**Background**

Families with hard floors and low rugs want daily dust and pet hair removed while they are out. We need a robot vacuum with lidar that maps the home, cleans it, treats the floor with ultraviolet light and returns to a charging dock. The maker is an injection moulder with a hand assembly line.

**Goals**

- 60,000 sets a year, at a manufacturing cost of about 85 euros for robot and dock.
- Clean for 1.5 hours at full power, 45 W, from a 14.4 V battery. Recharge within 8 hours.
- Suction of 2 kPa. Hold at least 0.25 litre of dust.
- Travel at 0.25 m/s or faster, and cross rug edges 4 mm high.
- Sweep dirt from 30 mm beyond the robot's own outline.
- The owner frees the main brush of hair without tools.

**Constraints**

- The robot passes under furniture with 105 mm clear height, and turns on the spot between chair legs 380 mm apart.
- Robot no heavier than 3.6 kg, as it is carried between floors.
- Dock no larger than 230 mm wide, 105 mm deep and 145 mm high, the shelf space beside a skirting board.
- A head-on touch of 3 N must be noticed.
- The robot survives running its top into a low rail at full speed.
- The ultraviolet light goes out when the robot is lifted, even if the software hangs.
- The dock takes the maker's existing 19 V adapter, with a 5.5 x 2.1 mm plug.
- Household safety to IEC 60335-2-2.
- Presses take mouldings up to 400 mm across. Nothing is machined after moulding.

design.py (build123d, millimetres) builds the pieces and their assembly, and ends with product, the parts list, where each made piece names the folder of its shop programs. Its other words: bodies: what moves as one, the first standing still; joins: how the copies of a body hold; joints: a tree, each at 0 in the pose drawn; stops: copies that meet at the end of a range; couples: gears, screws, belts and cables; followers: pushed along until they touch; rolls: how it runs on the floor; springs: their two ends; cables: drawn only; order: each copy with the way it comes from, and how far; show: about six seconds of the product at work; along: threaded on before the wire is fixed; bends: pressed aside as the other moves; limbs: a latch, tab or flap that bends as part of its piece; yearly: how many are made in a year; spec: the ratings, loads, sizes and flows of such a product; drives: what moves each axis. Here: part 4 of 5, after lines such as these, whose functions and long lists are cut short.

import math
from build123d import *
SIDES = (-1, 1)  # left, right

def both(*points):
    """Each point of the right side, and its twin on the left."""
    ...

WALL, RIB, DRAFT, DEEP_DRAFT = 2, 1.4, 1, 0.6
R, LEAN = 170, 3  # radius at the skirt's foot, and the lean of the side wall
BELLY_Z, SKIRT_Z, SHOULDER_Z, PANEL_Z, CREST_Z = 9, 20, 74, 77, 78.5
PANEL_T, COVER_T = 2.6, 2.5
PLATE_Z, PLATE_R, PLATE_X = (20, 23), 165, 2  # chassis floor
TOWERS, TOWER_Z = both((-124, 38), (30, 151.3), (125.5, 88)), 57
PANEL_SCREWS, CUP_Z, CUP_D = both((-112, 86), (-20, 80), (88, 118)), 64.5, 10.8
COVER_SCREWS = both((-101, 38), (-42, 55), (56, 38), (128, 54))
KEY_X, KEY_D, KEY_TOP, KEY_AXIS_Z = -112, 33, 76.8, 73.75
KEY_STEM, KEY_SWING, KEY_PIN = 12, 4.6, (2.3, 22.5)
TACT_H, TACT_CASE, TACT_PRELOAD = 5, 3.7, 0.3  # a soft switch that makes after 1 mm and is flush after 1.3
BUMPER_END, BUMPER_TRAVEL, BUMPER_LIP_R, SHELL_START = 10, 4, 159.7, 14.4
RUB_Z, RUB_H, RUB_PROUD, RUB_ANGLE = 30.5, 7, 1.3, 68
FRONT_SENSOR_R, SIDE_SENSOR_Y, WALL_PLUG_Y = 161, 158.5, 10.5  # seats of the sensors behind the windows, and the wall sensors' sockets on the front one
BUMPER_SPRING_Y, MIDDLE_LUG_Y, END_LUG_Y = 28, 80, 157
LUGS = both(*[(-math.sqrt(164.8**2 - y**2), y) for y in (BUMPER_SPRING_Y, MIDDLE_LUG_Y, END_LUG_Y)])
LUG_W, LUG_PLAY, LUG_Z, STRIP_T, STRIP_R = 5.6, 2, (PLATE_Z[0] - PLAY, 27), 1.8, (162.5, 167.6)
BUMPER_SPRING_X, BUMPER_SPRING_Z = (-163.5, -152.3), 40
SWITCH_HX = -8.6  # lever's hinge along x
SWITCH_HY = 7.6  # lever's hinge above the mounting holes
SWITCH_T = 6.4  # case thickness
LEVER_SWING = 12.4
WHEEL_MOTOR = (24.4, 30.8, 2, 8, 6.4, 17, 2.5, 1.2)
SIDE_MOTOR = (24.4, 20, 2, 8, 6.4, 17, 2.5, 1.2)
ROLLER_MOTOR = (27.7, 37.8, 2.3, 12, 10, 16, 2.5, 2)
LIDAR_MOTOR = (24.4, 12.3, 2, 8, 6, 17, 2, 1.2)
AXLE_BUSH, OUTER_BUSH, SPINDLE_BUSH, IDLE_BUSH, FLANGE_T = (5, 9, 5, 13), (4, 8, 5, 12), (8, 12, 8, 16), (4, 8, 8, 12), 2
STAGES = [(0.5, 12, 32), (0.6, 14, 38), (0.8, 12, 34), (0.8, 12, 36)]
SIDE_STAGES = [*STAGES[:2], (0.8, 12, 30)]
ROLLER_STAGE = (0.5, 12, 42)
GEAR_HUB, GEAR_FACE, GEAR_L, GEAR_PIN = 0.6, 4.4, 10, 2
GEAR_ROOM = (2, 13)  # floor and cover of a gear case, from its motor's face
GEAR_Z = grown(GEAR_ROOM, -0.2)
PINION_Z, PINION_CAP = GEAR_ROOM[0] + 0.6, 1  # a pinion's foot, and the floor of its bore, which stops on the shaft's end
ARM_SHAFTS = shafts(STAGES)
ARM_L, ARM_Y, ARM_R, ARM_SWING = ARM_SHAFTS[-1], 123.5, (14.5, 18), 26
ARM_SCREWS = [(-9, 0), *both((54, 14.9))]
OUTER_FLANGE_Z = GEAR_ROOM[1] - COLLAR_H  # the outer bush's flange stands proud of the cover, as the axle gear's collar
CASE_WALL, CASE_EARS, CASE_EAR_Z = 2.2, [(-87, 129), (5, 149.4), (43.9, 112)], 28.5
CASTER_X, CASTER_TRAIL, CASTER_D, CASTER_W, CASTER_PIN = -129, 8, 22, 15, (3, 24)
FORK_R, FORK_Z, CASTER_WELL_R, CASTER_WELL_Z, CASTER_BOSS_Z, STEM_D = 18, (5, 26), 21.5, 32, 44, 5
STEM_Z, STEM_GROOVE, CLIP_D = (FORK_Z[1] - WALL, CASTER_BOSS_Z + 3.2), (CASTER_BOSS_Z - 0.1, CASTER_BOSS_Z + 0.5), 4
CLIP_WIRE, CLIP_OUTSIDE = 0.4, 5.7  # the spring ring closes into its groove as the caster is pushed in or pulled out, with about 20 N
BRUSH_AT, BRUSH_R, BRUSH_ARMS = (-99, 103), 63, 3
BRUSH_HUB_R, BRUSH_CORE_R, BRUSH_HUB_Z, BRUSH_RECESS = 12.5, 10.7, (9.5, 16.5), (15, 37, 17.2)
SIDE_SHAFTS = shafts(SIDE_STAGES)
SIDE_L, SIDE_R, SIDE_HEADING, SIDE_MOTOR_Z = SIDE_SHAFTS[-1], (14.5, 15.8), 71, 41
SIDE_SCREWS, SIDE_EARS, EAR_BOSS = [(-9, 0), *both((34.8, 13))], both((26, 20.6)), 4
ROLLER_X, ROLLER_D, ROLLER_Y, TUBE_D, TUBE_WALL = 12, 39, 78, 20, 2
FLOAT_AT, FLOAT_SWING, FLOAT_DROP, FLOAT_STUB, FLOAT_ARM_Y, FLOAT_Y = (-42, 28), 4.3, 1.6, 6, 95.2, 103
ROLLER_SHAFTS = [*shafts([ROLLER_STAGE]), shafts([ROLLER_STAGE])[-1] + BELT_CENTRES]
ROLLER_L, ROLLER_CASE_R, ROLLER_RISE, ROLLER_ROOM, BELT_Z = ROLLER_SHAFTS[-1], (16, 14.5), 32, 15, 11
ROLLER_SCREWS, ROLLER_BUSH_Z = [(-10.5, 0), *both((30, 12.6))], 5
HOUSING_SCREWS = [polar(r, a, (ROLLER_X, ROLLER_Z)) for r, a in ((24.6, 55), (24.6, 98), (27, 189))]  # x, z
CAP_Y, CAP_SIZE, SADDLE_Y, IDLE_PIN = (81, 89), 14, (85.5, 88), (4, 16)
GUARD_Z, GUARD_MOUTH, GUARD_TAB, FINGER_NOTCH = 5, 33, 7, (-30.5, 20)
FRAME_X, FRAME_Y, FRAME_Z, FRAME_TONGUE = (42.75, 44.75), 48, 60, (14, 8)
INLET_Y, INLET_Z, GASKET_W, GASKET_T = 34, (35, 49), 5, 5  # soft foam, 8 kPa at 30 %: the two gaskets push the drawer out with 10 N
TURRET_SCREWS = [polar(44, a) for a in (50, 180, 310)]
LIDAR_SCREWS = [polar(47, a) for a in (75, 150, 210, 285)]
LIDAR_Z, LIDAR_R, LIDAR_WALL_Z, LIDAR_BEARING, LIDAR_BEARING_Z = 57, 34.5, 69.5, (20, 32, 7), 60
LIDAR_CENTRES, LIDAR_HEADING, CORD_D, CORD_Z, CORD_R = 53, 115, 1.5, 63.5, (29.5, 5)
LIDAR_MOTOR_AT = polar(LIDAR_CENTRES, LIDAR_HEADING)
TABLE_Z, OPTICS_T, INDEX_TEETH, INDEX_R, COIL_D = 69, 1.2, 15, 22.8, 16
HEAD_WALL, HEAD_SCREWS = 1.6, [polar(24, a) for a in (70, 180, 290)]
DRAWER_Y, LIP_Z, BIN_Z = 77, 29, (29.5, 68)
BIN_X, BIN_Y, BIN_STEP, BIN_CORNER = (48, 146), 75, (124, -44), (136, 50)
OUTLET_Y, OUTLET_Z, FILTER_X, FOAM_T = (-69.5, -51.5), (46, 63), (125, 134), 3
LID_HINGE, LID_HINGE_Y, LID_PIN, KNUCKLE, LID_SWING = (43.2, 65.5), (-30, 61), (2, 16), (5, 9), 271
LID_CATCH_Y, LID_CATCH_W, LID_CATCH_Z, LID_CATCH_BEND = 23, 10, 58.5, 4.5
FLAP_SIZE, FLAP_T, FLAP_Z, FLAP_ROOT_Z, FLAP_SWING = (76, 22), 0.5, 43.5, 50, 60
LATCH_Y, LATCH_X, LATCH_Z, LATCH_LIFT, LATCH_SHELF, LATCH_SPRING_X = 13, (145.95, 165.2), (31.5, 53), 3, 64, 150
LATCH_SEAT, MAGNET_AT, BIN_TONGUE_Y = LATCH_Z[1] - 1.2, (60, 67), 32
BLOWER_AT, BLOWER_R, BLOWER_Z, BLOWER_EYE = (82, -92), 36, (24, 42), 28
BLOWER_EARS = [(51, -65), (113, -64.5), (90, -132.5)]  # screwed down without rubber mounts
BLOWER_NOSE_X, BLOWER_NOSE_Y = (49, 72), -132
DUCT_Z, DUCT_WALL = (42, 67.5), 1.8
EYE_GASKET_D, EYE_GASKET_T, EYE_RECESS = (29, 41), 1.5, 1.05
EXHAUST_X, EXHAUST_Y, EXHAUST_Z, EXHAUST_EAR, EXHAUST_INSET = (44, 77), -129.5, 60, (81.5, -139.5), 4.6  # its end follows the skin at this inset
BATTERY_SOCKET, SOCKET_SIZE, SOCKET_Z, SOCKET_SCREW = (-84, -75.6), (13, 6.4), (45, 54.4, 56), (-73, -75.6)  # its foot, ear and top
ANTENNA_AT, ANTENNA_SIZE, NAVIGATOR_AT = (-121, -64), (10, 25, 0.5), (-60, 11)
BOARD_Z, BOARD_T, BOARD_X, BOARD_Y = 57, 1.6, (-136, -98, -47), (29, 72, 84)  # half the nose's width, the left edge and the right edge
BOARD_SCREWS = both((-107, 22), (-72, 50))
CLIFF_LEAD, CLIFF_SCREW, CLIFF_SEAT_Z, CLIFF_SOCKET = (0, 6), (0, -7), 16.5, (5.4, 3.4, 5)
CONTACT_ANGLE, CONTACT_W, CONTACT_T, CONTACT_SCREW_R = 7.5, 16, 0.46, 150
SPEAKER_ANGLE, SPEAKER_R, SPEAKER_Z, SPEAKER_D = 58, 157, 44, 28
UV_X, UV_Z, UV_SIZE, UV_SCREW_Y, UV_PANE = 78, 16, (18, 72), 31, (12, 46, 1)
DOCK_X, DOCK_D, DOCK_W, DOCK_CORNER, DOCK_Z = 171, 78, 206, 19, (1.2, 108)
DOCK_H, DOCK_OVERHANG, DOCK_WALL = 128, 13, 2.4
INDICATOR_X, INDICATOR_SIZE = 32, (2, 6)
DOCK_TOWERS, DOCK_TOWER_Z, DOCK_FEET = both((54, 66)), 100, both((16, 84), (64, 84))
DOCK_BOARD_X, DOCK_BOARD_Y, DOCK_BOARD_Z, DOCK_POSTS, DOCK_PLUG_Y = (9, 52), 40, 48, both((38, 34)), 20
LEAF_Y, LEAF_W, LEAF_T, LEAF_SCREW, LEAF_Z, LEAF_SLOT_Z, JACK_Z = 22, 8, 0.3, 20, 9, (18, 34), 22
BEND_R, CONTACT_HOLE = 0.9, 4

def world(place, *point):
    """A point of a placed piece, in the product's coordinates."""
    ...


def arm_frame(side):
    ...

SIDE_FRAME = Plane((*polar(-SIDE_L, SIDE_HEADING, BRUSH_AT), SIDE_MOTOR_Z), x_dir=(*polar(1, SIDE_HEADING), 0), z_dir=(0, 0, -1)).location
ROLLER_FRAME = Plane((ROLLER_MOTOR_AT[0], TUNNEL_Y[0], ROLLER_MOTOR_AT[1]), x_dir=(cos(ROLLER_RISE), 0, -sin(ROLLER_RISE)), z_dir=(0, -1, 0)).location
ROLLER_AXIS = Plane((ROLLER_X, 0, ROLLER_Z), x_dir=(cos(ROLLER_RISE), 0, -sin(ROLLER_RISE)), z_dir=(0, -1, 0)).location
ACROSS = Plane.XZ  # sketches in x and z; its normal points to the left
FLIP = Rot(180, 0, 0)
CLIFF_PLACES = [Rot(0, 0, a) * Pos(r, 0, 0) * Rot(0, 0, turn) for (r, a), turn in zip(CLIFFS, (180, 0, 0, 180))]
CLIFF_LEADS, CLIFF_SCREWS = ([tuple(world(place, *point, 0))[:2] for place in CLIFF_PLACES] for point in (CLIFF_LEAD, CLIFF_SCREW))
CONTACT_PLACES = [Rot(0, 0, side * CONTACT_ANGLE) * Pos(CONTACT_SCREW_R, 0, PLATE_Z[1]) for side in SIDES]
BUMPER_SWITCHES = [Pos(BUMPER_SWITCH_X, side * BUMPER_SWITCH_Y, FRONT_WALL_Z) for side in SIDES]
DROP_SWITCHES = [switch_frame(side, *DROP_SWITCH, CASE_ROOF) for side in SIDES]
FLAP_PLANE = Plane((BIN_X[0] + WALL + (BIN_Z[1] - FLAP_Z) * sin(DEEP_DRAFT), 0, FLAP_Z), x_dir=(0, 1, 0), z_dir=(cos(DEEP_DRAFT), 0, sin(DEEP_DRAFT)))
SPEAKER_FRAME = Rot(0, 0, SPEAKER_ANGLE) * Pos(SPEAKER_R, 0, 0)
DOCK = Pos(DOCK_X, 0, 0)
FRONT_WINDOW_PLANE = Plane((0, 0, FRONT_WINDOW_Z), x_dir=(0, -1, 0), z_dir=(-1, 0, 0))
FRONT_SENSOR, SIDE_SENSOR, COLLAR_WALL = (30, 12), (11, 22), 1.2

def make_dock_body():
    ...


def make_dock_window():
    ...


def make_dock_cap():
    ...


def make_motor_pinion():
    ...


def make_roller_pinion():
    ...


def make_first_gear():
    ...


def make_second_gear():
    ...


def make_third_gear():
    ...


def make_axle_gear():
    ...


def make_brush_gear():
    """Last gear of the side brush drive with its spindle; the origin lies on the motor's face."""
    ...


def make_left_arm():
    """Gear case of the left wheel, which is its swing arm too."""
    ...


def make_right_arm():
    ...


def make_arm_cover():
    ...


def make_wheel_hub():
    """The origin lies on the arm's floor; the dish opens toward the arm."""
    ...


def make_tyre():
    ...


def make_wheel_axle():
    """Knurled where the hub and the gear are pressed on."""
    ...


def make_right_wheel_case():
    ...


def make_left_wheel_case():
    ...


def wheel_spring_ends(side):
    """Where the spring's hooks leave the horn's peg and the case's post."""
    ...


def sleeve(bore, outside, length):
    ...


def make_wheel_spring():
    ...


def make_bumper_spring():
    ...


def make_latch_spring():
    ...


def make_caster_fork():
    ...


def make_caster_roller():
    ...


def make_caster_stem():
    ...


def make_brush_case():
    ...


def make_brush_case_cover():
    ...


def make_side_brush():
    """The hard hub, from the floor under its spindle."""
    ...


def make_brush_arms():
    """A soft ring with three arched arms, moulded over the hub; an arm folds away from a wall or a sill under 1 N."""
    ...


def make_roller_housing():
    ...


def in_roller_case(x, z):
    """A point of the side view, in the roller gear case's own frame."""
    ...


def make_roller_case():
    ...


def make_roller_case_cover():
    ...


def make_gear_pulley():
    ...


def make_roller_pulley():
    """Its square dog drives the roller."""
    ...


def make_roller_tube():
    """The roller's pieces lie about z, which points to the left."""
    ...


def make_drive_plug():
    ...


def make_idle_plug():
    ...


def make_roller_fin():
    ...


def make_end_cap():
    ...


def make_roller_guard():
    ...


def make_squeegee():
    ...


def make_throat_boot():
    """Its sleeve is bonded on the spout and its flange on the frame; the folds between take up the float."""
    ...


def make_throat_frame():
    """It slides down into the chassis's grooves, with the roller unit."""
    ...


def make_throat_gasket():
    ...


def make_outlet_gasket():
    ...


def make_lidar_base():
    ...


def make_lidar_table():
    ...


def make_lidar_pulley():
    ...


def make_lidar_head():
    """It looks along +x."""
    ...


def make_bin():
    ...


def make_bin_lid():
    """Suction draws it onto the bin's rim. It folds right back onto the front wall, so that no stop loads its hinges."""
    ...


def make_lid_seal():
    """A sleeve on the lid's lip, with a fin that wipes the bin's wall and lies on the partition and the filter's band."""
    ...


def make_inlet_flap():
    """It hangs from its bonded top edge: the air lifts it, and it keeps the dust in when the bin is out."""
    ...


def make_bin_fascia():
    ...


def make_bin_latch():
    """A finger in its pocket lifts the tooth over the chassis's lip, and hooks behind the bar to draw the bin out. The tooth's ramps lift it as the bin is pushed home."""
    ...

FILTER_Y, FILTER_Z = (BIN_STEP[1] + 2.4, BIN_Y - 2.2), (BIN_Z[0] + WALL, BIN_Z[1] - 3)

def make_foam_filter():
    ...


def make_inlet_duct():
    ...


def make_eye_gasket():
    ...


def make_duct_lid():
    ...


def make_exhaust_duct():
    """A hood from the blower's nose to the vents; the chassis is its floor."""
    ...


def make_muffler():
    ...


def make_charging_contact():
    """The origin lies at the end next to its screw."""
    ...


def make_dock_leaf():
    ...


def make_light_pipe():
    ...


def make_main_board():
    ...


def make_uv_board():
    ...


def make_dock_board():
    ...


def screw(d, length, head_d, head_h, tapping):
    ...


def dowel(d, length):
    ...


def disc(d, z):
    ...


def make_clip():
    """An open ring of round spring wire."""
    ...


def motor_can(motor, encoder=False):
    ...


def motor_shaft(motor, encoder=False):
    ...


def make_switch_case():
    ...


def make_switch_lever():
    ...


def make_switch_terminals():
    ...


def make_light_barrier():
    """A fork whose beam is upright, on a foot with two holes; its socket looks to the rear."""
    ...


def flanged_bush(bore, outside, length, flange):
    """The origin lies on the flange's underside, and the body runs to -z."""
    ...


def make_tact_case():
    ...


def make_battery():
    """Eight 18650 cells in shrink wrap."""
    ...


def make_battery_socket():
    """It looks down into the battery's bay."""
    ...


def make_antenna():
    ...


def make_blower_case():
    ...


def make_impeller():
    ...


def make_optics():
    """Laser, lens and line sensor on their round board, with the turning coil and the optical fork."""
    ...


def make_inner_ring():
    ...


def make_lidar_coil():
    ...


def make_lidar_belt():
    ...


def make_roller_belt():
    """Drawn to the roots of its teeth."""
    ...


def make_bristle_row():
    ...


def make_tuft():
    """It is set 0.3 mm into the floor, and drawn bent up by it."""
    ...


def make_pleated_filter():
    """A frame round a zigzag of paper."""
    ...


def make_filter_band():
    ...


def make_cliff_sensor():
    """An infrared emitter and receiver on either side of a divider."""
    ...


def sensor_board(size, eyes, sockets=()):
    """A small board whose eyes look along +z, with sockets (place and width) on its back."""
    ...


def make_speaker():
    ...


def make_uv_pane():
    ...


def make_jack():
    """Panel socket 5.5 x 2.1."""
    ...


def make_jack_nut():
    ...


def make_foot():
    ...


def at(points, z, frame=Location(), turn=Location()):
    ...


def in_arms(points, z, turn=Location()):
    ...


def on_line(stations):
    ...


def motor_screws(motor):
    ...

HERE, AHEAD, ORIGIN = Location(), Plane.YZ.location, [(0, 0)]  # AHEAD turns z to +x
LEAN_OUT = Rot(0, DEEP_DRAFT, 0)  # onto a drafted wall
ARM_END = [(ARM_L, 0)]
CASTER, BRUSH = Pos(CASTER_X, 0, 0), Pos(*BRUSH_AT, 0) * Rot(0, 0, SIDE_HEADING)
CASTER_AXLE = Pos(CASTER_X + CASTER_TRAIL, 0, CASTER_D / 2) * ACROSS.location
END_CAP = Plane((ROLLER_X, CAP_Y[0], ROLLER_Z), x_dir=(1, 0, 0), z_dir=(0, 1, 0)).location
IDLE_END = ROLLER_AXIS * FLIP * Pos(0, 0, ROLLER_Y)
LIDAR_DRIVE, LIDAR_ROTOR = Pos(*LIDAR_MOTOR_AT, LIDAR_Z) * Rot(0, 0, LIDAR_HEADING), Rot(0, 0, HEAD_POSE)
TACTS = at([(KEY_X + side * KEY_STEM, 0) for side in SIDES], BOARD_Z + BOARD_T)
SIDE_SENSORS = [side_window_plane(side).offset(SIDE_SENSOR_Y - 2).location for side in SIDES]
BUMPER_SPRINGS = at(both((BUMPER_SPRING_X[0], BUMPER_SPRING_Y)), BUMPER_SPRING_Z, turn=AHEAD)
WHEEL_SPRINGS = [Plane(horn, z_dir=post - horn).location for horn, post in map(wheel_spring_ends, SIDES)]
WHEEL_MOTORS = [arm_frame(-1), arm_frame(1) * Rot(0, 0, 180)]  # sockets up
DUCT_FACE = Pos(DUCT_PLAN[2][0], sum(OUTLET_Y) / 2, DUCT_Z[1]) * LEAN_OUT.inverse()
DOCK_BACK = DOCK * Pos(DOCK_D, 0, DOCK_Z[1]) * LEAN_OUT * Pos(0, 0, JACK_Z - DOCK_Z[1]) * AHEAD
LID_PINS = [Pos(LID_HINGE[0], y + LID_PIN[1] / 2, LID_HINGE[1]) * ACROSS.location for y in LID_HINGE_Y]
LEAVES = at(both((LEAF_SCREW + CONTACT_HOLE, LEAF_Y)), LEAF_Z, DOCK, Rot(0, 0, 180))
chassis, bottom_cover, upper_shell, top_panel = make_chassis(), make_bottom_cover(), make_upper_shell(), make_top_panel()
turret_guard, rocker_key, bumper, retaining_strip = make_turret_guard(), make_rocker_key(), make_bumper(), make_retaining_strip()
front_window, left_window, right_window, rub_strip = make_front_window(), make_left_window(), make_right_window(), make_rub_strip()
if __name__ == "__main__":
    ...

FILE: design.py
    left_arm, right_arm, arm_cover, left_case, right_case = make_left_arm(), make_right_arm(), make_arm_cover(), make_left_wheel_case(), make_right_wheel_case()
    motor_pinion, first_gear, second_gear, third_gear, axle_gear = make_motor_pinion(), make_first_gear(), make_second_gear(), make_third_gear(), make_axle_gear()
    wheel_hub, tyre, wheel_axle = make_wheel_hub(), make_tyre(), make_wheel_axle()
    wheel_spring, bumper_spring, latch_spring = make_wheel_spring(), make_bumper_spring(), make_latch_spring()
    caster_fork, caster_roller, caster_stem = make_caster_fork(), make_caster_roller(), make_caster_stem()
    brush_case, brush_case_cover, brush_gear, side_brush, tuft = make_brush_case(), make_brush_case_cover(), make_brush_gear(), make_side_brush(), make_tuft()
    brush_arms, lid_seal, filter_band, light_barrier = make_brush_arms(), make_lid_seal(), make_filter_band(), make_light_barrier()
    roller_housing, roller_case, roller_case_cover, roller_guard = make_roller_housing(), make_roller_case(), make_roller_case_cover(), make_roller_guard()
    roller_pinion, gear_pulley, roller_pulley, roller_belt = make_roller_pinion(), make_gear_pulley(), make_roller_pulley(), make_roller_belt()
    roller_tube, drive_plug, idle_plug, end_cap = make_roller_tube(), make_drive_plug(), make_idle_plug(), make_end_cap()
    roller_fin, bristle_row, squeegee = make_roller_fin(), make_bristle_row(), make_squeegee()
    lidar_base, lidar_table, lidar_head, lidar_pulley = make_lidar_base(), make_lidar_table(), make_lidar_head(), make_lidar_pulley()
    optics, lidar_coil, lidar_belt = make_optics(), make_lidar_coil(), make_lidar_belt()
    dust_bin, bin_lid, bin_fascia, bin_latch = make_bin(), make_bin_lid(), make_bin_fascia(), make_bin_latch()
    foam_filter, pleated_filter, throat_gasket, outlet_gasket = make_foam_filter(), make_pleated_filter(), make_throat_gasket(), make_outlet_gasket()
    throat_boot, throat_frame, inlet_flap, lid_pin = make_throat_boot(), make_throat_frame(), make_inlet_flap(), dowel(*LID_PIN)
    blower_case, impeller, eye_gasket, muffler = make_blower_case(), make_impeller(), make_eye_gasket(), make_muffler()
    inlet_duct, duct_lid, exhaust_duct = make_inlet_duct(), make_duct_lid(), make_exhaust_duct()
    main_board, uv_board, uv_pane, battery, contact = make_main_board(), make_uv_board(), make_uv_pane(), make_battery(), make_charging_contact()
    dock_body, dock_window, dock_cap, dock_board = make_dock_body(), make_dock_window(), make_dock_cap(), make_dock_board()
    dock_leaf, light_pipe, jack, jack_nut, foot = make_dock_leaf(), make_light_pipe(), make_jack(), make_jack_nut(), make_foot()
    wheel_motor, wheel_rotor = motor_can(WHEEL_MOTOR, True), motor_shaft(WHEEL_MOTOR, True)
    side_motor, side_rotor = motor_can(SIDE_MOTOR), motor_shaft(SIDE_MOTOR)
    roller_motor, roller_rotor = motor_can(ROLLER_MOTOR), motor_shaft(ROLLER_MOTOR)
    lidar_motor, lidar_rotor = motor_can(LIDAR_MOTOR), motor_shaft(LIDAR_MOTOR)
    switch_case, switch_lever, switch_terminals = make_switch_case(), make_switch_lever(), make_switch_terminals()
    tact_case, tact_stem = make_tact_case(), disc(3.5, (2.1, TACT_H - TACT_PRELOAD))
    cliff_sensor, speaker, magnet, clip = make_cliff_sensor(), make_speaker(), disc(6, (0, 3)), make_clip()
    front_sensor, wall_sensor = sensor_board(FRONT_SENSOR, [(-8, 0), (0, 0), (8, 0)], [(-WALL_PLUG_Y, 5.4), (0, 9), (WALL_PLUG_Y, 5.4)]), sensor_board(SIDE_SENSOR, both((0, 4.5)))
    bin_sensor, battery_socket, antenna = sensor_board((12, 8), ORIGIN), make_battery_socket(), make_antenna()
    axle_bush, outer_bush, spindle_bush, idle_bush = (flanged_bush(*sizes) for sizes in (AXLE_BUSH, OUTER_BUSH, SPINDLE_BUSH, IDLE_BUSH))
    inner_ring, outer_ring = make_inner_ring(), sleeve(24.2, *LIDAR_BEARING[1:])
    gear_pin, idle_pin, caster_pin = dowel(GEAR_PIN, 16), dowel(*IDLE_PIN), dowel(*CASTER_PIN)
    short_screw, long_screw, blower_screw = (screw(2.9, length, 5.5, 2.41, True) for length in (8, 9.5, 13))
    small_screw, slender_screw = (screw(2.2, length, 4.2, 1.83, True) for length in (6.5, 8))
    motor_screw, lidar_motor_screw = screw(2.5, 5, 5, 2.1, False), screw(2, 4, 4, 1.6, False)

    assembly = Compound(children=[
        HERE * chassis,  # Chassis-1
        HERE * bottom_cover,  # Bottom cover-1
        *[place * long_screw for place in at(COVER_SCREWS, PLATE_Z[0] - WALL, turn=FLIP)],  # Bottom screw
        HERE * upper_shell,  # Upper shell-1
        *[place * long_screw for place in at(TOWERS, TOWER_Z - WALL, turn=FLIP)],  # Tower screw
        HERE * top_panel,  # Top panel-1
        HERE * turret_guard,  # Turret guard-1
        *[place * long_screw for place in at(PANEL_SCREWS + TURRET_SCREWS, CUP_Z - WALL, turn=FLIP)],  # Panel screw
        Pos(KEY_X, 0, KEY_AXIS_Z) * rocker_key,  # Rocker key-1

        HERE * bumper,  # Bumper-1
        HERE * rub_strip,  # Rub strip-1
        HERE * front_window,  # Front window-1
        HERE * left_window,  # Left window-1
        HERE * right_window,  # Right window-1
        FRONT_WINDOW_PLANE.offset(FRONT_SENSOR_R).location * front_sensor,  # Dock sensor-1
        *[place * wall_sensor for place in SIDE_SENSORS],  # Wall sensor
        HERE * retaining_strip,  # Retaining strip-1
        *[place * small_screw for place in at(LUGS, LUG_Z[0] - STRIP_T, turn=FLIP)],  # Strip screw
        *[place * bumper_spring for place in BUMPER_SPRINGS],  # Bumper spring
        *[place * light_barrier for place in BUMPER_SWITCHES],  # Bumper switch

        arm_frame(-1) * left_arm,  # Left arm-1
        arm_frame(1) * right_arm,  # Right arm-1
        *[place * arm_cover for place in in_arms(ORIGIN, 0)],  # Arm cover
        *[place * small_screw for place in in_arms(ARM_SCREWS, GEAR_ROOM[1] + WALL)],  # Arm screw
        *[place * wheel_motor for place in WHEEL_MOTORS],  # Wheel motor
        *[place * wheel_rotor for place in in_arms(ORIGIN, 0)],  # Wheel motor rotor
        *[place * motor_screw for place in in_arms(motor_screws(WHEEL_MOTOR), GEAR_ROOM[0]) + at(motor_screws(SIDE_MOTOR), GEAR_ROOM[0], SIDE_FRAME) + at(motor_screws(ROLLER_MOTOR), GEAR_ROOM[0], ROLLER_FRAME)],  # Motor screw
        *[place * motor_pinion for place in in_arms(ORIGIN, PINION_Z) + at(ORIGIN, PINION_Z, SIDE_FRAME)],  # Motor pinion
        *[place * gear_pin for place in in_arms(on_line(ARM_SHAFTS[1:-1]), 0) + at(on_line(SIDE_SHAFTS[1:-1]), 0, SIDE_FRAME) + at(on_line(ROLLER_SHAFTS[1:2]), 0, ROLLER_FRAME)],  # Gear pin
        *[place * first_gear for place in in_arms(on_line(ARM_SHAFTS[1:2]), GEAR_Z[0]) + at(on_line(SIDE_SHAFTS[1:2]), GEAR_Z[0], SIDE_FRAME)],  # First gear
        *[place * second_gear for place in in_arms(on_line(ARM_SHAFTS[2:3]), GEAR_Z[1], FLIP) + at(on_line(SIDE_SHAFTS[2:3]), GEAR_Z[1], SIDE_FRAME, FLIP)],  # Second gear
        *[place * third_gear for place in in_arms(on_line(ARM_SHAFTS[3:4]), GEAR_Z[0])],  # Third gear
        *[place * axle_gear for place in in_arms(ARM_END, GEAR_Z[0])],  # Axle gear
        *[place * axle_bush for place in in_arms(ARM_END, GEAR_ROOM[0] - FLANGE_T)],  # Axle bush
        *[place * outer_bush for place in in_arms(ARM_END, OUTER_FLANGE_Z + FLANGE_T, FLIP)],  # Outer axle bush
        *[place * wheel_axle for place in in_arms(ARM_END, 0)],  # Wheel axle
        *[place * wheel_hub for place in in_arms(ARM_END, 0)],  # Wheel hub
        *[place * tyre for place in in_arms(ARM_END, 0)],  # Tyre
        HERE * left_case,  # Left wheel case-1
        HERE * right_case,  # Right wheel case-1
        *[place * long_screw for place in at(both(*CASE_EARS), CASE_EAR_Z + WALL)],  # Wheel case screw
        *[place * wheel_spring for place in WHEEL_SPRINGS],  # Wheel spring
        *[place * switch_case for place in DROP_SWITCHES],  # Drop switch
        *[place * switch_lever for place in DROP_SWITCHES],  # Drop switch lever
        *[place * switch_terminals for place in DROP_SWITCHES],  # Drop switch terminals

        CASTER * caster_fork,  # Caster fork-1
        CASTER * caster_stem,  # Caster stem-1
        CASTER * Pos(0, 0, STEM_GROOVE[1] - CLIP_WIRE / 2) * clip,  # Caster clip-1
        CASTER_AXLE * caster_roller,  # Caster roller-1
        CASTER_AXLE * Pos(0, 0, -CASTER_PIN[1] / 2) * caster_pin,  # Caster pin-1

        SIDE_FRAME * brush_case,  # Brush gear case-1
        SIDE_FRAME * brush_case_cover,  # Brush case cover-1
        *[place * small_screw for place in at(SIDE_SCREWS, GEAR_ROOM[1] + WALL, SIDE_FRAME)],  # Brush case screw
        *[place * short_screw for place in at(SIDE_EARS, SIDE_MOTOR_Z - PLATE_Z[1] - EAR_BOSS - WALL, SIDE_FRAME, FLIP)],  # Brush drive screw
        SIDE_FRAME * side_motor,  # Side brush motor-1
        SIDE_FRAME * side_rotor,  # Side brush motor rotor-1
        SIDE_FRAME * Pos(SIDE_L, 0, 0) * brush_gear,  # Brush gear-1
        *[place * spindle_bush for place in (SIDE_FRAME * Pos(SIDE_L, 0, GEAR_ROOM[1] + FLANGE_T) * FLIP, ROLLER_FRAME * Pos(ROLLER_L, 0, ROLLER_BUSH_Z))],  # Spindle bush
        BRUSH * side_brush,  # Side brush-1
        BRUSH * brush_arms,  # Brush arms-1
        *[BRUSH * Rot(0, 0, 360 / BRUSH_ARMS * k) * tuft for k in range(BRUSH_ARMS)],  # Tuft
        BRUSH * Pos(0, 0, BRUSH_HUB_Z[0]) * FLIP * long_screw,  # Side brush screw-1

        HERE * roller_housing,  # Roller housing-1
        ROLLER_FRAME * roller_case,  # Roller gear case-1
        *[place * small_screw for place in at([in_roller_case(*p) for p in HOUSING_SCREWS], GEAR_ROOM[0], ROLLER_FRAME)],  # Housing screw
        ROLLER_FRAME * roller_case_cover,  # Roller case cover-1
        *[place * small_screw for place in at(ROLLER_SCREWS, ROLLER_ROOM + WALL, ROLLER_FRAME)],  # Roller case screw
        ROLLER_FRAME * roller_motor,  # Roller motor-1
        ROLLER_FRAME * roller_rotor,  # Roller motor rotor-1
        ROLLER_FRAME * Pos(0, 0, PINION_Z) * roller_pinion,  # Roller pinion-1
        ROLLER_FRAME * Pos(ROLLER_SHAFTS[1], 0, 0) * gear_pulley,  # Gear pulley-1
        ROLLER_FRAME * Pos(ROLLER_SHAFTS[1], 0, BELT_Z) * roller_belt,  # Roller belt-1
        ROLLER_FRAME * Pos(ROLLER_L, 0, 0) * roller_pulley,  # Roller pulley-1
        ROLLER_AXIS * roller_tube,  # Roller tube-1
        ROLLER_AXIS * Pos(0, 0, ROLLER_Y) * drive_plug,  # Drive plug-1
        IDLE_END * idle_plug,  # Idle plug-1
        IDLE_END * Pos(0, 0, -8.5) * idle_pin,  # Idle pin-1
        *[ROLLER_AXIS * Rot(0, 0, a) * roller_fin for a in (0, 180)],  # Roller fin
        *[ROLLER_AXIS * Rot(0, 0, a) * bristle_row for a in (90, 270)],  # Bristle row
        END_CAP * end_cap,  # End cap-1
        END_CAP * FLIP * idle_bush,  # Idle bush-1
        HERE * roller_guard,  # Roller guard-1
        Pos(ROLLER_X + GUARD_MOUTH / 2, 0, GUARD_Z) * ACROSS.location * squeegee,  # Squeegee-1
        HERE * throat_boot,  # Throat boot-1
        HERE * throat_frame,  # Throat frame-1
        Pos(FRAME_X[1], 0, sum(INLET_Z) / 2) * AHEAD * throat_gasket,  # Throat gasket-1

        HERE * lidar_base,  # Lidar base-1
        *[place * long_screw for place in at(LIDAR_SCREWS, LIDAR_Z, turn=FLIP)],  # Lidar screw
        HERE * lidar_coil,  # Lidar coil-1
        Pos(0, 0, LIDAR_BEARING_Z) * inner_ring,  # Lidar bearing inner ring-1
        Pos(0, 0, LIDAR_BEARING_Z) * outer_ring,  # Lidar bearing outer ring-1
        LIDAR_ROTOR * lidar_table,  # Lidar turntable-1
        LIDAR_ROTOR * optics,  # Lidar scanner-1
        LIDAR_ROTOR * lidar_head,  # Lidar head-1
        *[place * slender_screw for place in at(HEAD_SCREWS, TABLE_Z - WALL, LIDAR_ROTOR, FLIP)],  # Head screw
        LIDAR_DRIVE * lidar_motor,  # Lidar motor-1
        LIDAR_DRIVE * lidar_rotor,  # Lidar motor rotor-1
        *[place * lidar_motor_screw for place in at(motor_screws(LIDAR_MOTOR), WALL, LIDAR_DRIVE)],  # Lidar motor screw
        Pos(*LIDAR_MOTOR_AT, 0) * lidar_pulley,  # Lidar pulley-1
        Pos(0, 0, CORD_Z) * Rot(0, 0, LIDAR_HEADING) * lidar_belt,  # Lidar belt-1

        HERE * dust_bin,  # Dust bin-1
        HERE * bin_lid,  # Bin lid-1
        HERE * lid_seal,  # Lid seal-1
        *[place * lid_pin for place in LID_PINS],  # Lid pin
        HERE * inlet_flap,  # Inlet flap-1
        HERE * bin_fascia,  # Bin fascia-1
        HERE * bin_latch,  # Bin latch-1
        Pos(LATCH_SPRING_X, 0, LATCH_SEAT) * latch_spring,  # Latch spring-1
        Pos(FILTER_X[0] - FOAM_T, sum(FILTER_Y) / 2, sum(FILTER_Z) / 2) * AHEAD * foam_filter,  # Foam filter-1
        HERE * pleated_filter,  # Pleated filter-1
        HERE * filter_band,  # Filter band-1
        Pos(*MAGNET_AT, BIN_Z[0] + 0.2) * magnet,  # Bin magnet-1
        Pos(*MAGNET_AT, PLATE_Z[1] + 1) * bin_sensor,  # Bin sensor-1

        HERE * blower_case,  # Blower-1
        Pos(*BLOWER_AT, 0) * impeller,  # Blower impeller-1
        HERE * inlet_duct,  # Inlet duct-1
        Pos(*BLOWER_AT, DUCT_Z[0] + EYE_RECESS - EYE_GASKET_T) * eye_gasket,  # Eye gasket-1
        HERE * duct_lid,  # Duct lid-1
        DUCT_FACE * Pos(0, 0, sum(OUTLET_Z) / 2 - DUCT_Z[1]) * AHEAD * outlet_gasket,  # Outlet gasket-1
        *[place * blower_screw for place in at(BLOWER_EARS[::2], DUCT_Z[0] + WALL)],  # Blower screw
        HERE * exhaust_duct,  # Exhaust duct-1
        Pos(sum(BLOWER_NOSE_X) / 2, BLOWER_NOSE_Y - 3, (PLATE_Z[1] + EXHAUST_Z - WALL) / 2) * ACROSS.location * muffler,  # Muffler-1
        Pos(*EXHAUST_EAR, PLATE_Z[1] + EAR_BOSS + WALL) * short_screw,  # Exhaust screw-1

        HERE * battery,  # Battery-1
        HERE * battery_socket,  # Battery socket-1
        Pos(*SOCKET_SCREW, SOCKET_Z[2]) * small_screw,  # Socket screw-1
        Pos(*ANTENNA_AT, PLATE_Z[1]) * antenna,  # Antenna-1
        Pos(0, 0, BOARD_Z) * main_board,  # Main board-1
        *[place * short_screw for place in at(BOARD_SCREWS, BOARD_Z + BOARD_T) + at(DOCK_POSTS, DOCK_BOARD_Z + BOARD_T, DOCK)],  # Board screw
        *[place * tact_case for place in TACTS],  # Key switch
        *[place * tact_stem for place in TACTS],  # Key switch stem
        *[place * cliff_sensor for place in CLIFF_PLACES],  # Cliff sensor
        *[place * slender_screw for place in at(CLIFF_SCREWS, CLIFF_SEAT_Z, turn=FLIP)],  # Cliff sensor screw
        SPEAKER_FRAME * Pos(0, 0, PLATE_Z[1]) * LEAN_OUT * Pos(0, 0, SPEAKER_Z - PLATE_Z[1]) * AHEAD * speaker,  # Speaker-1
        Pos(UV_X, 0, UV_Z + BOARD_T) * FLIP * uv_board,  # UV board-1
        Pos(UV_X, 0, BELLY_Z + COVER_T - UV_PANE[2]) * uv_pane,  # UV window-1
        *[place * small_screw for place in at(both((UV_X, UV_SCREW_Y)), UV_Z + BOARD_T)],  # UV board screw
        *[place * Pos(-CONTACT_HOLE, 0, 0) * contact for place in CONTACT_PLACES],  # Charging contact
        *[place * small_screw for place in [p * Pos(0, 0, CONTACT_T) for p in CONTACT_PLACES] + [p * Pos(CONTACT_HOLE, 0, LEAF_T) for p in LEAVES]],  # Contact screw

        DOCK * dock_body,  # Dock body-1
        DOCK * dock_window,  # Dock window-1
        DOCK * dock_cap,  # Dock cap-1
        *[place * long_screw for place in at(DOCK_TOWERS, DOCK_TOWER_Z - WALL, DOCK, FLIP)],  # Dock screw
        DOCK * Pos(0, 0, DOCK_BOARD_Z) * dock_board,  # Dock board-1
        DOCK * Pos(INDICATOR_X, 0, DOCK_BOARD_Z + BOARD_T + 2.5) * AHEAD * light_pipe,  # Light pipe-1
        *[place * dock_leaf for place in LEAVES],  # Dock leaf
        DOCK_BACK * jack,  # Dock socket-1
        DOCK_BACK * Pos(0, 0, -DOCK_WALL - 4) * jack_nut,  # Socket nut-1
        *[place * foot for place in at(DOCK_FEET, 2.2, DOCK)],  # Dock foot
    ])


# The product


def copies(name, *numbers):
    return [f"{name}-{k}" for k in numbers]


def first(name, count, start=1):
    return copies(name, *range(start, start + count))


def one(*names):
    return [f"{name}-1" for name in names]


def xyz(vector):
    return [round(v, 4) for v in vector]


def normal(frame, way=1):
    return xyz((world(frame, 0, 0, 1) - frame.position) * way)


def made(material, finish, *names):
    return {name: {"folder": name.lower().replace(" ", "_"), "material": material, "finish": finish} for name in names}


def standard(size, *names):
    return {name: {"bought": size} for name in names}


def unit(name, material, finish, grams, **more):
    return {"bought": name, "material": material, "finish": finish, "grams": grams, **more}


def motor_unit(piece, name, motor, grams):
    pitch = {2: 0.4, 2.5: 0.45}[motor[6]]
    threads = [{"male": False, "d": motor[6], "pitch": pitch, "from": [x, y, 0], "to": [x, y, -3.6]} for x, y in motor_screws(motor)]
    return {piece: unit(name, "steel", "zinc steel", grams, threads=threads), f"{piece} rotor": {"bought": name, "material": "steel", "finish": "steel"}}


def hinge(name, on, place, **more):
    return {"name": name, "type": "hinge", "on": on, "moves": name, "at": xyz(place.position), "axis": normal(place), **more}


def slide(name, on, point, axis, end, **more):
    return {"name": name, "type": "slide", "on": on, "moves": name, "at": xyz(point), "axis": axis, "range": [0, end], **more}


def mesh(follows, drive, stage, pinion_copy, wheel_copy):
    return {"follows": follows, "drive": drive, "ratio": -stage[2] / stage[1], "between": [pinion_copy, wheel_copy]}


def put(names, way=None, travel=None, **more):
    names = [names] if isinstance(names, str) else names
    return {"put": names, **({"from": way, "travel": travel} if way else {}), **more}


def group(name, *steps):
    return {"group": name, "steps": list(steps)}


WHITE, BLACK, GREY, NATURAL, SMOKED = "#f4f4f6 plastic", "#1c1c1e plastic", "#8d9096 plastic", "#ece8dc plastic", "#0c0c10 plastic"
UP, DOWN, FRONT, BACK, LEFT, RIGHT = [0, 0, 1], [0, 0, -1], [-1, 0, 0], [1, 0, 0], [0, -1, 0], [0, 1, 0]
DRIVE_OFF, BIN_OUT = 320, 240
HANDS = list(zip((1, 2), SIDES, ("left", "right")))
MICROSWITCH, TACT_SWITCH = "subminiature microswitch with lever, 20 x 10, 5 A, solder", "soft tactile switch 6 x 6 x 5, long travel 1.3 mm, 1.6 N, 50 mA"
SWITCH_PARTS = ("", " lever", " terminals")
CARTRIDGE = "pleated filter cartridge E11 with foam edge band, 115.6 x 34.7 x 9"
BLOWER = "brushless DC blower motor in its 72 mm scroll, with driver and tachometer, 14.4 V 28 W, 16000 rpm"

pieces = {
    **made("PC-ABS V0", GREY, "Chassis"),
    **made("PC-ABS V0", WHITE, "Bottom cover"),  # it lies under the battery
    **made("ABS", WHITE, "Upper shell", "Top panel", "Rocker key", "Lidar head", "Side brush", "Bin fascia", "Bin latch", "Dock body", "Dock cap"),
    **made("PC-ABS", WHITE, "Bumper", "Retaining strip", "Turret guard"),
    **made("PC", SMOKED, "Front window", "Left window", "Right window", "Dock window"),
    **made("PC", "clear", "Light pipe"),
    **made("PC-ABS", BLACK, "Left arm", "Right arm", "Arm cover", "Brush gear case", "Brush case cover", "Roller gear case", "Roller case cover", "Lidar base", "Lidar turntable"),
    **made("ABS", BLACK, "Left wheel case", "Right wheel case", "Throat frame", "Inlet duct", "Duct lid", "Exhaust duct"),
    **made("ABS", GREY, "Roller housing", "Roller guard", "Roller tube", "Drive plug", "Idle plug"),
    **made("PA6", GREY, "Wheel hub", "Caster fork", "End cap"),
    **made("ABS", "clear", "Dust bin", "Bin lid"),
    **made("acetal (POM)", NATURAL, "Motor pinion", "Second gear", "Axle gear", "Roller pinion", "Roller pulley", "Lidar pulley", "Caster roller"),
    **made("PA6", NATURAL, "First gear", "Third gear", "Brush gear", "Gear pulley"),
    **made("TPU", "#f4f4f6 rubber", "Brush arms"),
    **made("TPU", "black rubber", "Tyre"),
    **made("rubber EPDM", "#f4f4f6 rubber", "Rub strip"),
    **made("rubber EPDM", "#e2661c rubber", "Roller fin"),

    **made("rubber EPDM", "grey rubber", "Squeegee", "Throat boot", "Inlet flap", "Lid seal"),
    **made("foam", "black foam", "Throat gasket", "Outlet gasket", "Eye gasket", "Foam filter", "Muffler"),
    **made("cold-heading steel C10C", "nickel", "Wheel axle", "Caster stem"),
    **made("stainless steel 304", "stainless steel", "Wheel spring", "Bumper spring", "Latch spring"),
    **made("brass C260", "nickel", "Charging contact"),
    "Dock leaf": {"folder": "dock_leaf", "material": "phosphor bronze", "finish": "nickel", "flexible": True},
    **made("FR4", "green", "Main board", "UV board", "Dock board"),
    **standard("TAPPING 2.9x9.5", "Bottom screw", "Tower screw", "Side brush screw", "Lidar screw", "Dock screw", "Panel screw", "Wheel case screw"),
    **standard("TAPPING 2.9x13", "Blower screw"),
    **standard("TAPPING 2.9x8", "Brush drive screw", "Exhaust screw", "Board screw"),
    **standard("TAPPING 2.2x8", "Head screw", "Cliff sensor screw"),
    **standard("TAPPING 2.2x6.5", "Strip screw", "Arm screw", "Brush case screw", "Housing screw", "Roller case screw", "Socket screw", "UV board screw", "Contact screw"),
    **standard("ISO7045 M2.5x5", "Motor screw"),  # with a locking patch
    **standard("ISO7045 M2x4", "Lidar motor screw"),  # with a locking patch
    **standard("ISO2338 2x16", "Gear pin"),
    "Caster pin": unit("steel pin 3 x 24, knurled at one end", "stainless steel 304", "stainless steel", 1.3),
    "Idle pin": unit("steel pin 4 x 16, knurled at one end", "stainless steel 304", "stainless steel", 1.6),
    "Lid pin": unit("steel pin 2 x 16, knurled at one end", "stainless steel 304", "stainless steel", 0.4),
    "Caster clip": unit("spring clip of round wire 0.4, ring 5.7 across", "spring steel", "blackened steel", 0.02, flexible=True),
    **standard("BEARING 6804", "Lidar bearing inner ring", "Lidar bearing outer ring"),
    **standard("MAGNET 6x3", "Bin magnet"),
    **standard("JACK 5.5x2.1", "Dock socket"),
    **standard("ISO4035 M8x1", "Socket nut"),
    **standard("FOOT 8x2.2", "Dock foot"),
    **motor_unit("Wheel motor", "brushed DC motor 370 with knurled shaft, Hall encoder and suppression capacitor, 14.4 V 4 W, 6000 rpm", WHEEL_MOTOR, 56),
    **motor_unit("Side brush motor", "brushed DC motor 320 with knurled shaft and suppression capacitor, 14.4 V 1.5 W, 4200 rpm", SIDE_MOTOR, 34),
    **motor_unit("Roller motor", "brushed DC motor 385 with knurled shaft and suppression capacitor, 14.4 V 10 W, 9500 rpm", ROLLER_MOTOR, 75),
    **motor_unit("Lidar motor", "brushed DC motor 300 with knurled shaft and suppression capacitor, 5 V 0.3 W, 2800 rpm", LIDAR_MOTOR, 22),
    "Blower": unit(BLOWER, "PBT", BLACK, 165),
    "Blower impeller": unit(BLOWER, "PBT", NATURAL, 30),
    "Battery": unit("lithium-ion battery 4S2P 18650, 14.4 V 5.2 Ah, with protection board, thermistor and plug", "lithium cells", "#2f62b5 plastic", 400),
    "Battery socket": unit("3-pole socket with mounting ear and lead, 3.96 mm pitch, 10 A", "PA6", NATURAL, 2),
    "Antenna": unit("adhesive flex antenna 2.4 GHz, 25 x 10, with coaxial lead", "FR4", BLACK, 1),
    "Lidar scanner": unit("laser triangulation scanner module, class 1, with receiving coil and optical index encoder, 5 V 1.2 W", "PC", SMOKED, 42),
    "Lidar coil": unit("inductive power and optical data link module 16 mm, 5 V 1.5 W", "ferrite", BLACK, 6),
    "Lidar belt": unit("round drive belt 1.5 mm, endless, 200 long", "rubber", "black rubber", 0.5),
    "Roller belt": unit("timing belt GT2, 2 mm pitch, 6 wide, endless, 110 long, 55 teeth", "rubber", "black rubber", 1),
    "Axle bush": unit("flanged sintered bush 5 x 9 x 5, flange 13 x 2", "sintered bronze", "bronze", 2.4),
    "Outer axle bush": unit("flanged sintered bush 4 x 8 x 5, flange 12 x 2", "sintered bronze", "bronze", 2.1),
    "Spindle bush": unit("flanged sintered bush 8 x 12 x 8, flange 16 x 2", "sintered bronze", "bronze", 4.5),
    "Idle bush": unit("flanged sintered bush 4 x 8 x 8, flange 12 x 2", "sintered bronze", "bronze", 2.8),
    "Bumper switch": unit("slotted optical sensor, 5 mm gap, with 3-pole socket, 3.3 V 10 mA", "PC", BLACK, 1),
    "Drop switch": unit(MICROSWITCH, "PBT", BLACK, 1.3),
    "Drop switch lever": unit(MICROSWITCH, "stainless steel 301", "stainless steel", 0.15),
    "Drop switch terminals": unit(MICROSWITCH, "brass", "silver-plated", 0.28),
    "Key switch": unit(TACT_SWITCH, "PA6", BLACK, 0.2),
    "Key switch stem": unit(TACT_SWITCH, "PA6", BLACK, 0.1),
    "Cliff sensor": unit("reflective infrared cliff sensor with 3-pole socket, 3.3 V 20 mA", "PC", SMOKED, 3),
    "Dock sensor": unit("infrared receiver and obstacle sensor module with three sockets, 3.3 V 20 mA", "FR4", "green", 2),
    "Wall sensor": unit("reflective infrared wall sensor module with lead and plug, 3.3 V 20 mA", "FR4", "green", 1.5),
    "Bin sensor": unit("Hall switch module, 3.3 V 3 mA", "FR4", "green", 0.5),
    "Speaker": unit("speaker 28 mm, 8 ohm 1 W", "steel", BLACK, 6),
    "UV window": unit("quartz glass 46 x 12 x 1", "glass", "clear", 1.2),
    "Pleated filter": unit(CARTRIDGE, "paper", "white paper", 11),
    "Filter band": unit(CARTRIDGE, "foam", "black foam", 1),
    "Bristle row": unit("nylon bristle strip with T-foot 4.2 x 1.3, 9.4 high, 151.6 long", "nylon bristles", "#3a3a3e plastic", 3, flexible=True),
    "Tuft": unit("nylon bristle tuft 29 long", "nylon bristles", WHITE, 0.2, flexible=True),
}

DOCK_COPIES = [*one("Dock body", "Dock window", "Dock cap", "Dock board", "Light pipe", "Dock socket", "Socket nut"), *first("Dock screw", 2), *first("Dock leaf", 2), *first("Dock foot", 4), *first("Board screw", 2, 5), *first("Contact screw", 2, 3)]

bodies = {
    "chassis": one("Chassis"),
    "bumper": [*one("Bumper", "Rub strip", "Front window", "Left window", "Right window", "Dock sensor", "Retaining strip"), *first("Wall sensor", 2), *first("Strip screw", 6)],
    "key": one("Rocker key"),
    "power switch": ["Key switch stem-1"],
    "home switch": ["Key switch stem-2"],
    "caster": one("Caster fork", "Caster stem", "Caster clip", "Caster pin"),
    "caster roller": one("Caster roller"),
    "side brush": [*one("Brush gear", "Side brush", "Brush arms", "Side brush screw"), *first("Tuft", BRUSH_ARMS)],
    "side second gear": ["Second gear-3"],
    "side first gear": ["First gear-3"],
    "side rotor": ["Side brush motor rotor-1", "Motor pinion-3"],
    "roller unit": [*one("Roller housing", "Roller gear case", "Roller case cover", "Roller motor", "Roller belt", "End cap", "Idle bush", "Roller guard", "Squeegee"), *first("Housing screw", 3), *first("Roller case screw", 3), *first("Motor screw", 2, 7), "Gear pin-9", "Spindle bush-2"],
    "roller": [*one("Roller pulley", "Roller tube", "Drive plug", "Idle plug", "Idle pin"), *first("Roller fin", 2), *first("Bristle row", 2)],
    "gear pulley": one("Gear pulley"),
    "roller rotor": one("Roller motor rotor", "Roller pinion"),
    "lidar": [*one("Lidar turntable", "Lidar scanner", "Lidar head", "Lidar bearing outer ring"), *first("Head screw", 3)],
    "lidar rotor": one("Lidar motor rotor", "Lidar pulley"),
    "impeller": one("Blower impeller"),
    "bin": [*one("Dust bin", "Bin fascia", "Foam filter", "Pleated filter", "Filter band", "Inlet flap", "Bin magnet", "Latch spring"), *first("Lid pin", 2)],
    "bin lid": one("Bin lid", "Lid seal"),
    "latch": one("Bin latch"),
    "dock": DOCK_COPIES,
}

joins = [
    *[[f"{name}-1", "Bumper-1", "glue"] for name in ("Rub strip", "Front window", "Left window", "Right window")],
    ["Dock sensor-1", "Front window-1", "glue"], ["Wall sensor-1", "Left window-1", "glue"], ["Wall sensor-2", "Right window-1", "glue"],
    *[[name, "Chassis-1", "press"] for name in first("Bumper switch", 2)],  # the bumper's and the wheels' switches are only pushed onto pins, and ribs of the upper shell keep them there
    *[[name, "Main board-1", "solder"] for name in first("Key switch", 2)],
    ["Speaker-1", "Chassis-1", "glue"], ["Bin sensor-1", "Chassis-1", "glue"], ["Antenna-1", "Chassis-1", "glue"], ["UV window-1", "Bottom cover-1", "glue"],
    ["Caster stem-1", "Caster fork-1", "press"], ["Caster pin-1", "Caster fork-1", "press"],
    ["Motor pinion-3", "Side brush motor rotor-1", "press"], ["Spindle bush-1", "Brush case cover-1", "press"],
    ["Brush arms-1", "Side brush-1", "overmould"], *[[name, "Brush arms-1", "glue"] for name in first("Tuft", BRUSH_ARMS)],
    ["Roller pinion-1", "Roller motor rotor-1", "press"], ["Spindle bush-2", "Roller gear case-1", "press"],
    *[[name, "Roller tube-1", "glue"] for name in one("Drive plug", "Idle plug")],
    ["Idle pin-1", "Idle plug-1", "press"], ["Idle bush-1", "End cap-1", "press"],
    ["Roller guard-1", "Roller housing-1", "snap"], ["Squeegee-1", "Roller guard-1", "glue"],
    ["Throat boot-1", "Throat frame-1", "glue"], ["Throat gasket-1", "Throat frame-1", "glue"],
    ["Lidar bearing inner ring-1", "Lidar base-1", "glue"], ["Lidar bearing outer ring-1", "Lidar turntable-1", "glue"],
    ["Lidar coil-1", "Lidar base-1", "glue"], ["Lidar pulley-1", "Lidar motor rotor-1", "press"],
    ["Bin fascia-1", "Dust bin-1", "weld"], ["Bin magnet-1", "Dust bin-1", "glue"], ["Inlet flap-1", "Dust bin-1", "glue"], ["Lid seal-1", "Bin lid-1", "glue"],
    *[[name, "Dust bin-1", "press"] for name in first("Lid pin", 2)],
    ["Duct lid-1", "Inlet duct-1", "weld"], ["Outlet gasket-1", "Inlet duct-1", "glue"], ["Eye gasket-1", "Inlet duct-1", "glue"], ["Muffler-1", "Exhaust duct-1", "glue"],
    ["Dock window-1", "Dock body-1", "glue"], ["Light pipe-1", "Dock cap-1", "glue"],
    *[[name, "Dock body-1", "glue"] for name in first("Dock foot", 4)],
]

joints = [
    slide("bumper", "chassis", (-R, 0, RUB_Z), BACK, BUMPER_TRAVEL),  # it also rocks by half a degree in its play
    hinge("key", "chassis", Pos(KEY_X, 0, KEY_AXIS_Z) * ACROSS.location, range=[-KEY_SWING, KEY_SWING], holds_by="hand"),
    *[{**slide(name, "chassis", place.position, DOWN, 0), "range": [-TACT_PRELOAD, round(TACT_H - TACT_PRELOAD - TACT_CASE, 2)]} for name, place in zip(("power switch", "home switch"), TACTS)],
    hinge("caster", "chassis", CASTER * Pos(0, 0, CASTER_WELL_Z)),
    hinge("caster roller", "caster", CASTER_AXLE),
    *[hinge(name, "chassis", SIDE_FRAME * Pos(x, 0, GEAR_ROOM[0])) for name, x in zip(("side rotor", "side first gear", "side second gear", "side brush"), SIDE_SHAFTS)],
    {**hinge("roller unit", "chassis", Pos(FLOAT_AT[0], 0, FLOAT_AT[1]) * ACROSS.location), "range": [-FLOAT_DROP, FLOAT_SWING], "lifted": True},  # as drawn it rides on the floor, between its stops
    *[hinge(name, "roller unit", ROLLER_FRAME * Pos(x, 0, GEAR_ROOM[0])) for name, x in zip(("roller rotor", "gear pulley", "roller"), ROLLER_SHAFTS)],
    hinge("lidar", "chassis", Pos(0, 0, CORD_Z)),
    hinge("lidar rotor", "chassis", LIDAR_DRIVE),
    hinge("impeller", "chassis", Pos(*BLOWER_AT, BLOWER_Z[0])),
    slide("bin", "chassis", (BIN_X[1], 0, BIN_Z[0]), BACK, BIN_OUT, comes_out=True, after={"latch": LATCH_LIFT}),
    slide("latch", "bin", (LATCH_SPRING_X, 0, LATCH_Z[1]), UP, LATCH_LIFT),
    hinge("bin lid", "bin", Pos(LID_HINGE[0], LID_HINGE_Y[0], LID_HINGE[1]) * ACROSS.location, range=[0, LID_SWING], holds_by="hand", lifted=True, after={"latch": LATCH_LIFT, "bin": BIN_OUT, "lid catch": LID_CATCH_BEND}),  # only the bin is lifted for this, in the hand
    slide("dock", "chassis", (DOCK_X, 0, LEAF_Z), BACK, DRIVE_OFF, loose=True),  # the dock is no part of the robot, which drives away from it on the floor
]

limbs = [
    {"name": "lid catch", "of": "Bin lid-1", "box": [[BIN_X[1] + 0.1, LID_CATCH_Y - 6, LID_CATCH_Z - 4], [BIN_X[1] + 4, LID_CATCH_Y + 6, BIN_Z[1] - 0.1]], "at": [BIN_X[1] + 2, LID_CATCH_Y, BIN_Z[1]], "axis": LEFT, "range": [0, LID_CATCH_BEND]},
    {"name": "inlet flap", "of": "Inlet flap-1", "box": [[BIN_X[0], -FLAP_SIZE[0], BIN_Z[0]], [BIN_X[0] + 5, FLAP_SIZE[0], FLAP_ROOT_Z]], "at": xyz(FLAP_PLANE.from_local_coords((0, FLAP_ROOT_Z - FLAP_Z, FLAP_T / 2))), "axis": LEFT, "range": [0, FLAP_SWING]},
]

stops = [
    {"joint": "bumper", "at": 0, "between": one("Retaining strip", "Chassis")},
    {"joint": "bumper", "at": BUMPER_TRAVEL, "between": one("Bumper", "Chassis")},
    *[{"joint": "key", "at": end, "between": ["Rocker key-1", f"Key switch-{k}"]} for k, end in ((1, KEY_SWING), (2, -KEY_SWING))],
    {"joint": "roller unit", "at": -FLOAT_DROP, "between": one("Roller housing", "Bottom cover")},
    {"joint": "roller unit", "at": FLOAT_SWING, "between": one("Roller housing", "Upper shell")},
    {"joint": "bin", "at": 0, "between": one("Dust bin", "Chassis")},
    {"joint": "bin lid", "at": 0, "between": one("Bin lid", "Dust bin")},
    {"joint": "bin lid", "at": LID_SWING, "between": one("Bin lid", "Dust bin")},
    {"joint": "latch", "at": 0, "between": one("Bin latch", "Bin fascia")},
    {"joint": "latch", "at": LATCH_LIFT, "between": one("Bin latch", "Bin fascia")},
]

couples = [
    mesh("side second gear", "side brush", SIDE_STAGES[2], "Second gear-3", "Brush gear-1"),
    mesh("side first gear", "side second gear", SIDE_STAGES[1], "First gear-3", "Second gear-3"),
    mesh("side rotor", "side first gear", SIDE_STAGES[0], "Motor pinion-3", "First gear-3"),
    {"follows": "gear pulley", "drive": "roller", "between": one("Gear pulley", "Roller pulley"), "belt": "Roller belt-1"},
    mesh("roller rotor", "gear pulley", ROLLER_STAGE, "Roller pinion-1", "Gear pulley-1"),
    {"follows": "lidar rotor", "drive": "lidar", "between": one("Lidar pulley", "Lidar turntable"), "belt": "Lidar belt-1"},
]

followers = [{"joint": name, "between": [f"Key switch stem-{k}", "Rocker key-1"], "toward": -1} for k, name in ((1, "power switch"), (2, "home switch"))]
springs = [{"copy": "Latch spring-1", "from": ["latch", [LATCH_SPRING_X, 0, LATCH_SEAT]], "to": ["bin", [LATCH_SPRING_X, 0, LATCH_SHELF]]}]

# The controller starts and stops the wheels at 0.5 m/s2, a quarter of what would lift the caster.
drives = [
    {"joint": "side brush", "by": one("Side brush motor", "Side brush motor rotor"), "rated": 0.025, "peak": 0.1, "speed": 1200},
    {"joint": "roller", "by": one("Roller motor", "Roller motor rotor"), "rated": 0.05, "peak": 0.25, "speed": 6900},
    {"joint": "lidar", "by": one("Lidar motor", "Lidar motor rotor"), "rated": 0.003, "peak": 0.01, "speed": 1800},
    {"joint": "impeller", "by": one("Blower", "Blower impeller"), "rated": 0.012, "peak": 0.025, "speed": 96000},
]

arm_groups = []
for k, side, hand in HANDS:
    frame, arm, case = arm_frame(side), f"{hand.title()} arm-1", f"{hand.title()} wheel case-1"
    out, inward = normal(frame), normal(frame, -1)
    train = [f"{hand} {name}" for name in ("rotor", "first gear", "second gear", "third gear", "wheel")]
    gears = [f"{name}-{k}" for name in ("Motor pinion", "First gear", "Second gear", "Third gear", "Axle gear")]
    motor, rotor, cover, axle, hub, tread = (f"{name}-{k}" for name in ("Wheel motor", "Wheel motor rotor", "Arm cover", "Wheel axle", "Wheel hub", "Tyre"))
    pins, screws, fixings, bushes = first("Gear pin", 3, 3 * k - 2), first("Arm screw", 3, 3 * k - 2), first("Motor screw", 2, 2 * k - 1), [f"Axle bush-{k}", f"Outer axle bush-{k}"]
    bodies |= {f"{hand} arm": [arm, cover, motor, *pins, *screws, *fixings, *bushes], **{name: [gear] for name, gear in zip(train, gears)}}
    bodies[train[0]] += [rotor]
    bodies[train[-1]] += [axle, hub, tread]
    joins += [[gears[0], rotor, "press"], [gears[-1], axle, "press"], [hub, axle, "press"], [tread, hub, "overmould"], [bushes[0], arm, "press"], [bushes[1], cover, "press"], [f"Drop switch-{k}", case, "press"]]
    joints += [{**hinge(f"{hand} arm", "chassis", frame), "axis": RIGHT, "range": [0, ARM_SWING], "lifted": True}]
    joints += [{**hinge(name, f"{hand} arm", frame * Pos(x, 0, GEAR_ROOM[0])), "axis": LEFT} for name, x in zip(train, ARM_SHAFTS)]
    stops += [{"joint": f"{hand} arm", "at": end, "between": [arm, case]} for end in (0, ARM_SWING)]
    couples += [mesh(train[n], train[n + 1], STAGES[n], gears[n], gears[n + 1]) for n in reversed(range(len(STAGES)))]
    drives += [{"joint": train[-1], "by": [motor, rotor], "rated": 0.25, "peak": 0.8, "speed": 490}]
    lever = f"Drop switch lever-{k}"
    bodies[f"{hand} drop switch"] = [lever]
    joints += [hinge(f"{hand} drop switch", "chassis", DROP_SWITCHES[k - 1] * Pos(SWITCH_HX, SWITCH_HY, SWITCH_T / 2) * FLIP, range=[0, LEVER_SWING])]
    followers += [{"joint": f"{hand} drop switch", "between": [lever, arm], "toward": -1}]
    horn, post = wheel_spring_ends(side)
    springs += [{"copy": f"Wheel spring-{k}", "from": [f"{hand} arm", xyz(horn)], "to": ["chassis", xyz(post)]}]
    springs += [{"copy": f"Bumper spring-{k}", **{end: [body, [x, side * BUMPER_SPRING_Y, BUMPER_SPRING_Z]] for end, body, x in zip(("from", "to"), ("bumper", "chassis"), BUMPER_SPRING_X)}}]
    arm_groups += [
        group(f"{hand} wheel", put(hub), put(tread, in_place="poured"), put(axle, inward, 45)),  # the tyre is injected over the hub
        group(f"{hand} arm cover", put(cover), put(bushes[1], inward, 10)),
        group(
            f"{hand} arm", put(arm), put(bushes[0], out, 20), put([motor, rotor], inward, 40), put(fixings, out, 20), put(gears[0], out, 20), put(pins, out, 25),
            put([gears[1], gears[3]], out, 20), put(gears[2], out, 20), put(f"@{hand} wheel", inward, 45), put(gears[4], out, 20), put(f"@{hand} arm cover", out, 15), put(screws, out, 15),
        ),
    ]

order = [
    put("Chassis-1"),
    group("caster", put("Caster fork-1"), put("Caster stem-1", DOWN, 50), put("Caster roller-1", DOWN, 25), put("Caster pin-1", LEFT, 35), put("Caster clip-1", UP, 6)),
    put("@caster", DOWN, 40),
    put(first("Cliff sensor", 4), DOWN, 15),
    put(first("Cliff sensor screw", 4), DOWN, 15),
    put(first("Charging contact", 2), UP, 15),
    put(first("Contact screw", 2), UP, 15),
    put(first("Bumper switch", 2), UP, 15),
    put("Speaker-1", normal(SPEAKER_FRAME * AHEAD, -1), 10),
    put(one("Bin sensor", "Antenna", "Battery socket"), UP, 45),
    put("Socket screw-1", UP, 15),
    group("throat", put("Throat frame-1"), put("Throat boot-1", FRONT, 15), put("Throat gasket-1", BACK, 10)),
    group(
        "roller unit", put("Roller gear case-1"), put("Spindle bush-2", LEFT, 20), put(one("Roller motor", "Roller motor rotor"), RIGHT, 15), put(first("Motor screw", 2, 7), LEFT, 20),
        put("Roller pinion-1", LEFT, 20), put("Gear pin-9", LEFT, 20), put("Gear pulley-1", LEFT, 20), put("Roller pulley-1", LEFT, 30), put("Roller belt-1", LEFT, 15),
        put("Roller housing-1", RIGHT, 60), put(first("Housing screw", 3), LEFT, 30), put("Roller case cover-1", LEFT, 10), put(first("Roller case screw", 3), LEFT, 15), put("@throat", BACK, 15),
    ),
    put("@roller unit", UP, 60),
    *arm_groups,
    put(["@left arm"], UP, 70),
    put(["@right arm"], UP, 70),
    put(one("Left wheel case", "Right wheel case"), UP, 60),
    put(first("Wheel case screw", 6), UP, 50),
    *[put([f"Drop switch{part}-{k}" for part in SWITCH_PARTS], UP, 15) for k in (1, 2)],
    put(first("Wheel spring", 2), UP, 20),
    group("brush case cover", put("Brush case cover-1"), put("Spindle bush-1", UP, 12)),
    group(
        "side brush drive", put("Brush gear case-1"), put(one("Side brush motor", "Side brush motor rotor"), UP, 15), put(first("Motor screw", 2, 5), DOWN, 20), put("Motor pinion-3", DOWN, 20),
        put(first("Gear pin", 2, 7), DOWN, 25), put(["First gear-3", "Brush gear-1"], DOWN, 20), put("Second gear-3", DOWN, 35), put("@brush case cover", DOWN, 25), put(first("Brush case screw", 3), DOWN, 15),
    ),
    put("@side brush drive", UP, 50),
    put(first("Brush drive screw", 2), UP, 40),
    put(one("Blower", "Blower impeller"), UP, 50),
    group("inlet duct", put("Inlet duct-1"), put("Duct lid-1", UP, 10), put("Outlet gasket-1", BACK, 10), put("Eye gasket-1", DOWN, 10)),
    put("@inlet duct", UP, 30),
    put(first("Blower screw", 2), UP, 40),
    group("exhaust duct", put("Exhaust duct-1"), put("Muffler-1", DOWN, 40)),
    put("@exhaust duct", UP, 40),
    put("Exhaust screw-1", UP, 45),
    group("main board", put("Main board-1"), *[put([f"Key switch-{k}", f"Key switch stem-{k}"], UP, 10) for k in (1, 2)]),
    put("@main board", UP, 20),
    put(first("Board screw", 4), UP, 15),
    group("bin fascia", put("Bin fascia-1"), put("Bin latch-1", FRONT, 30), put("Latch spring-1", FRONT, 15)),
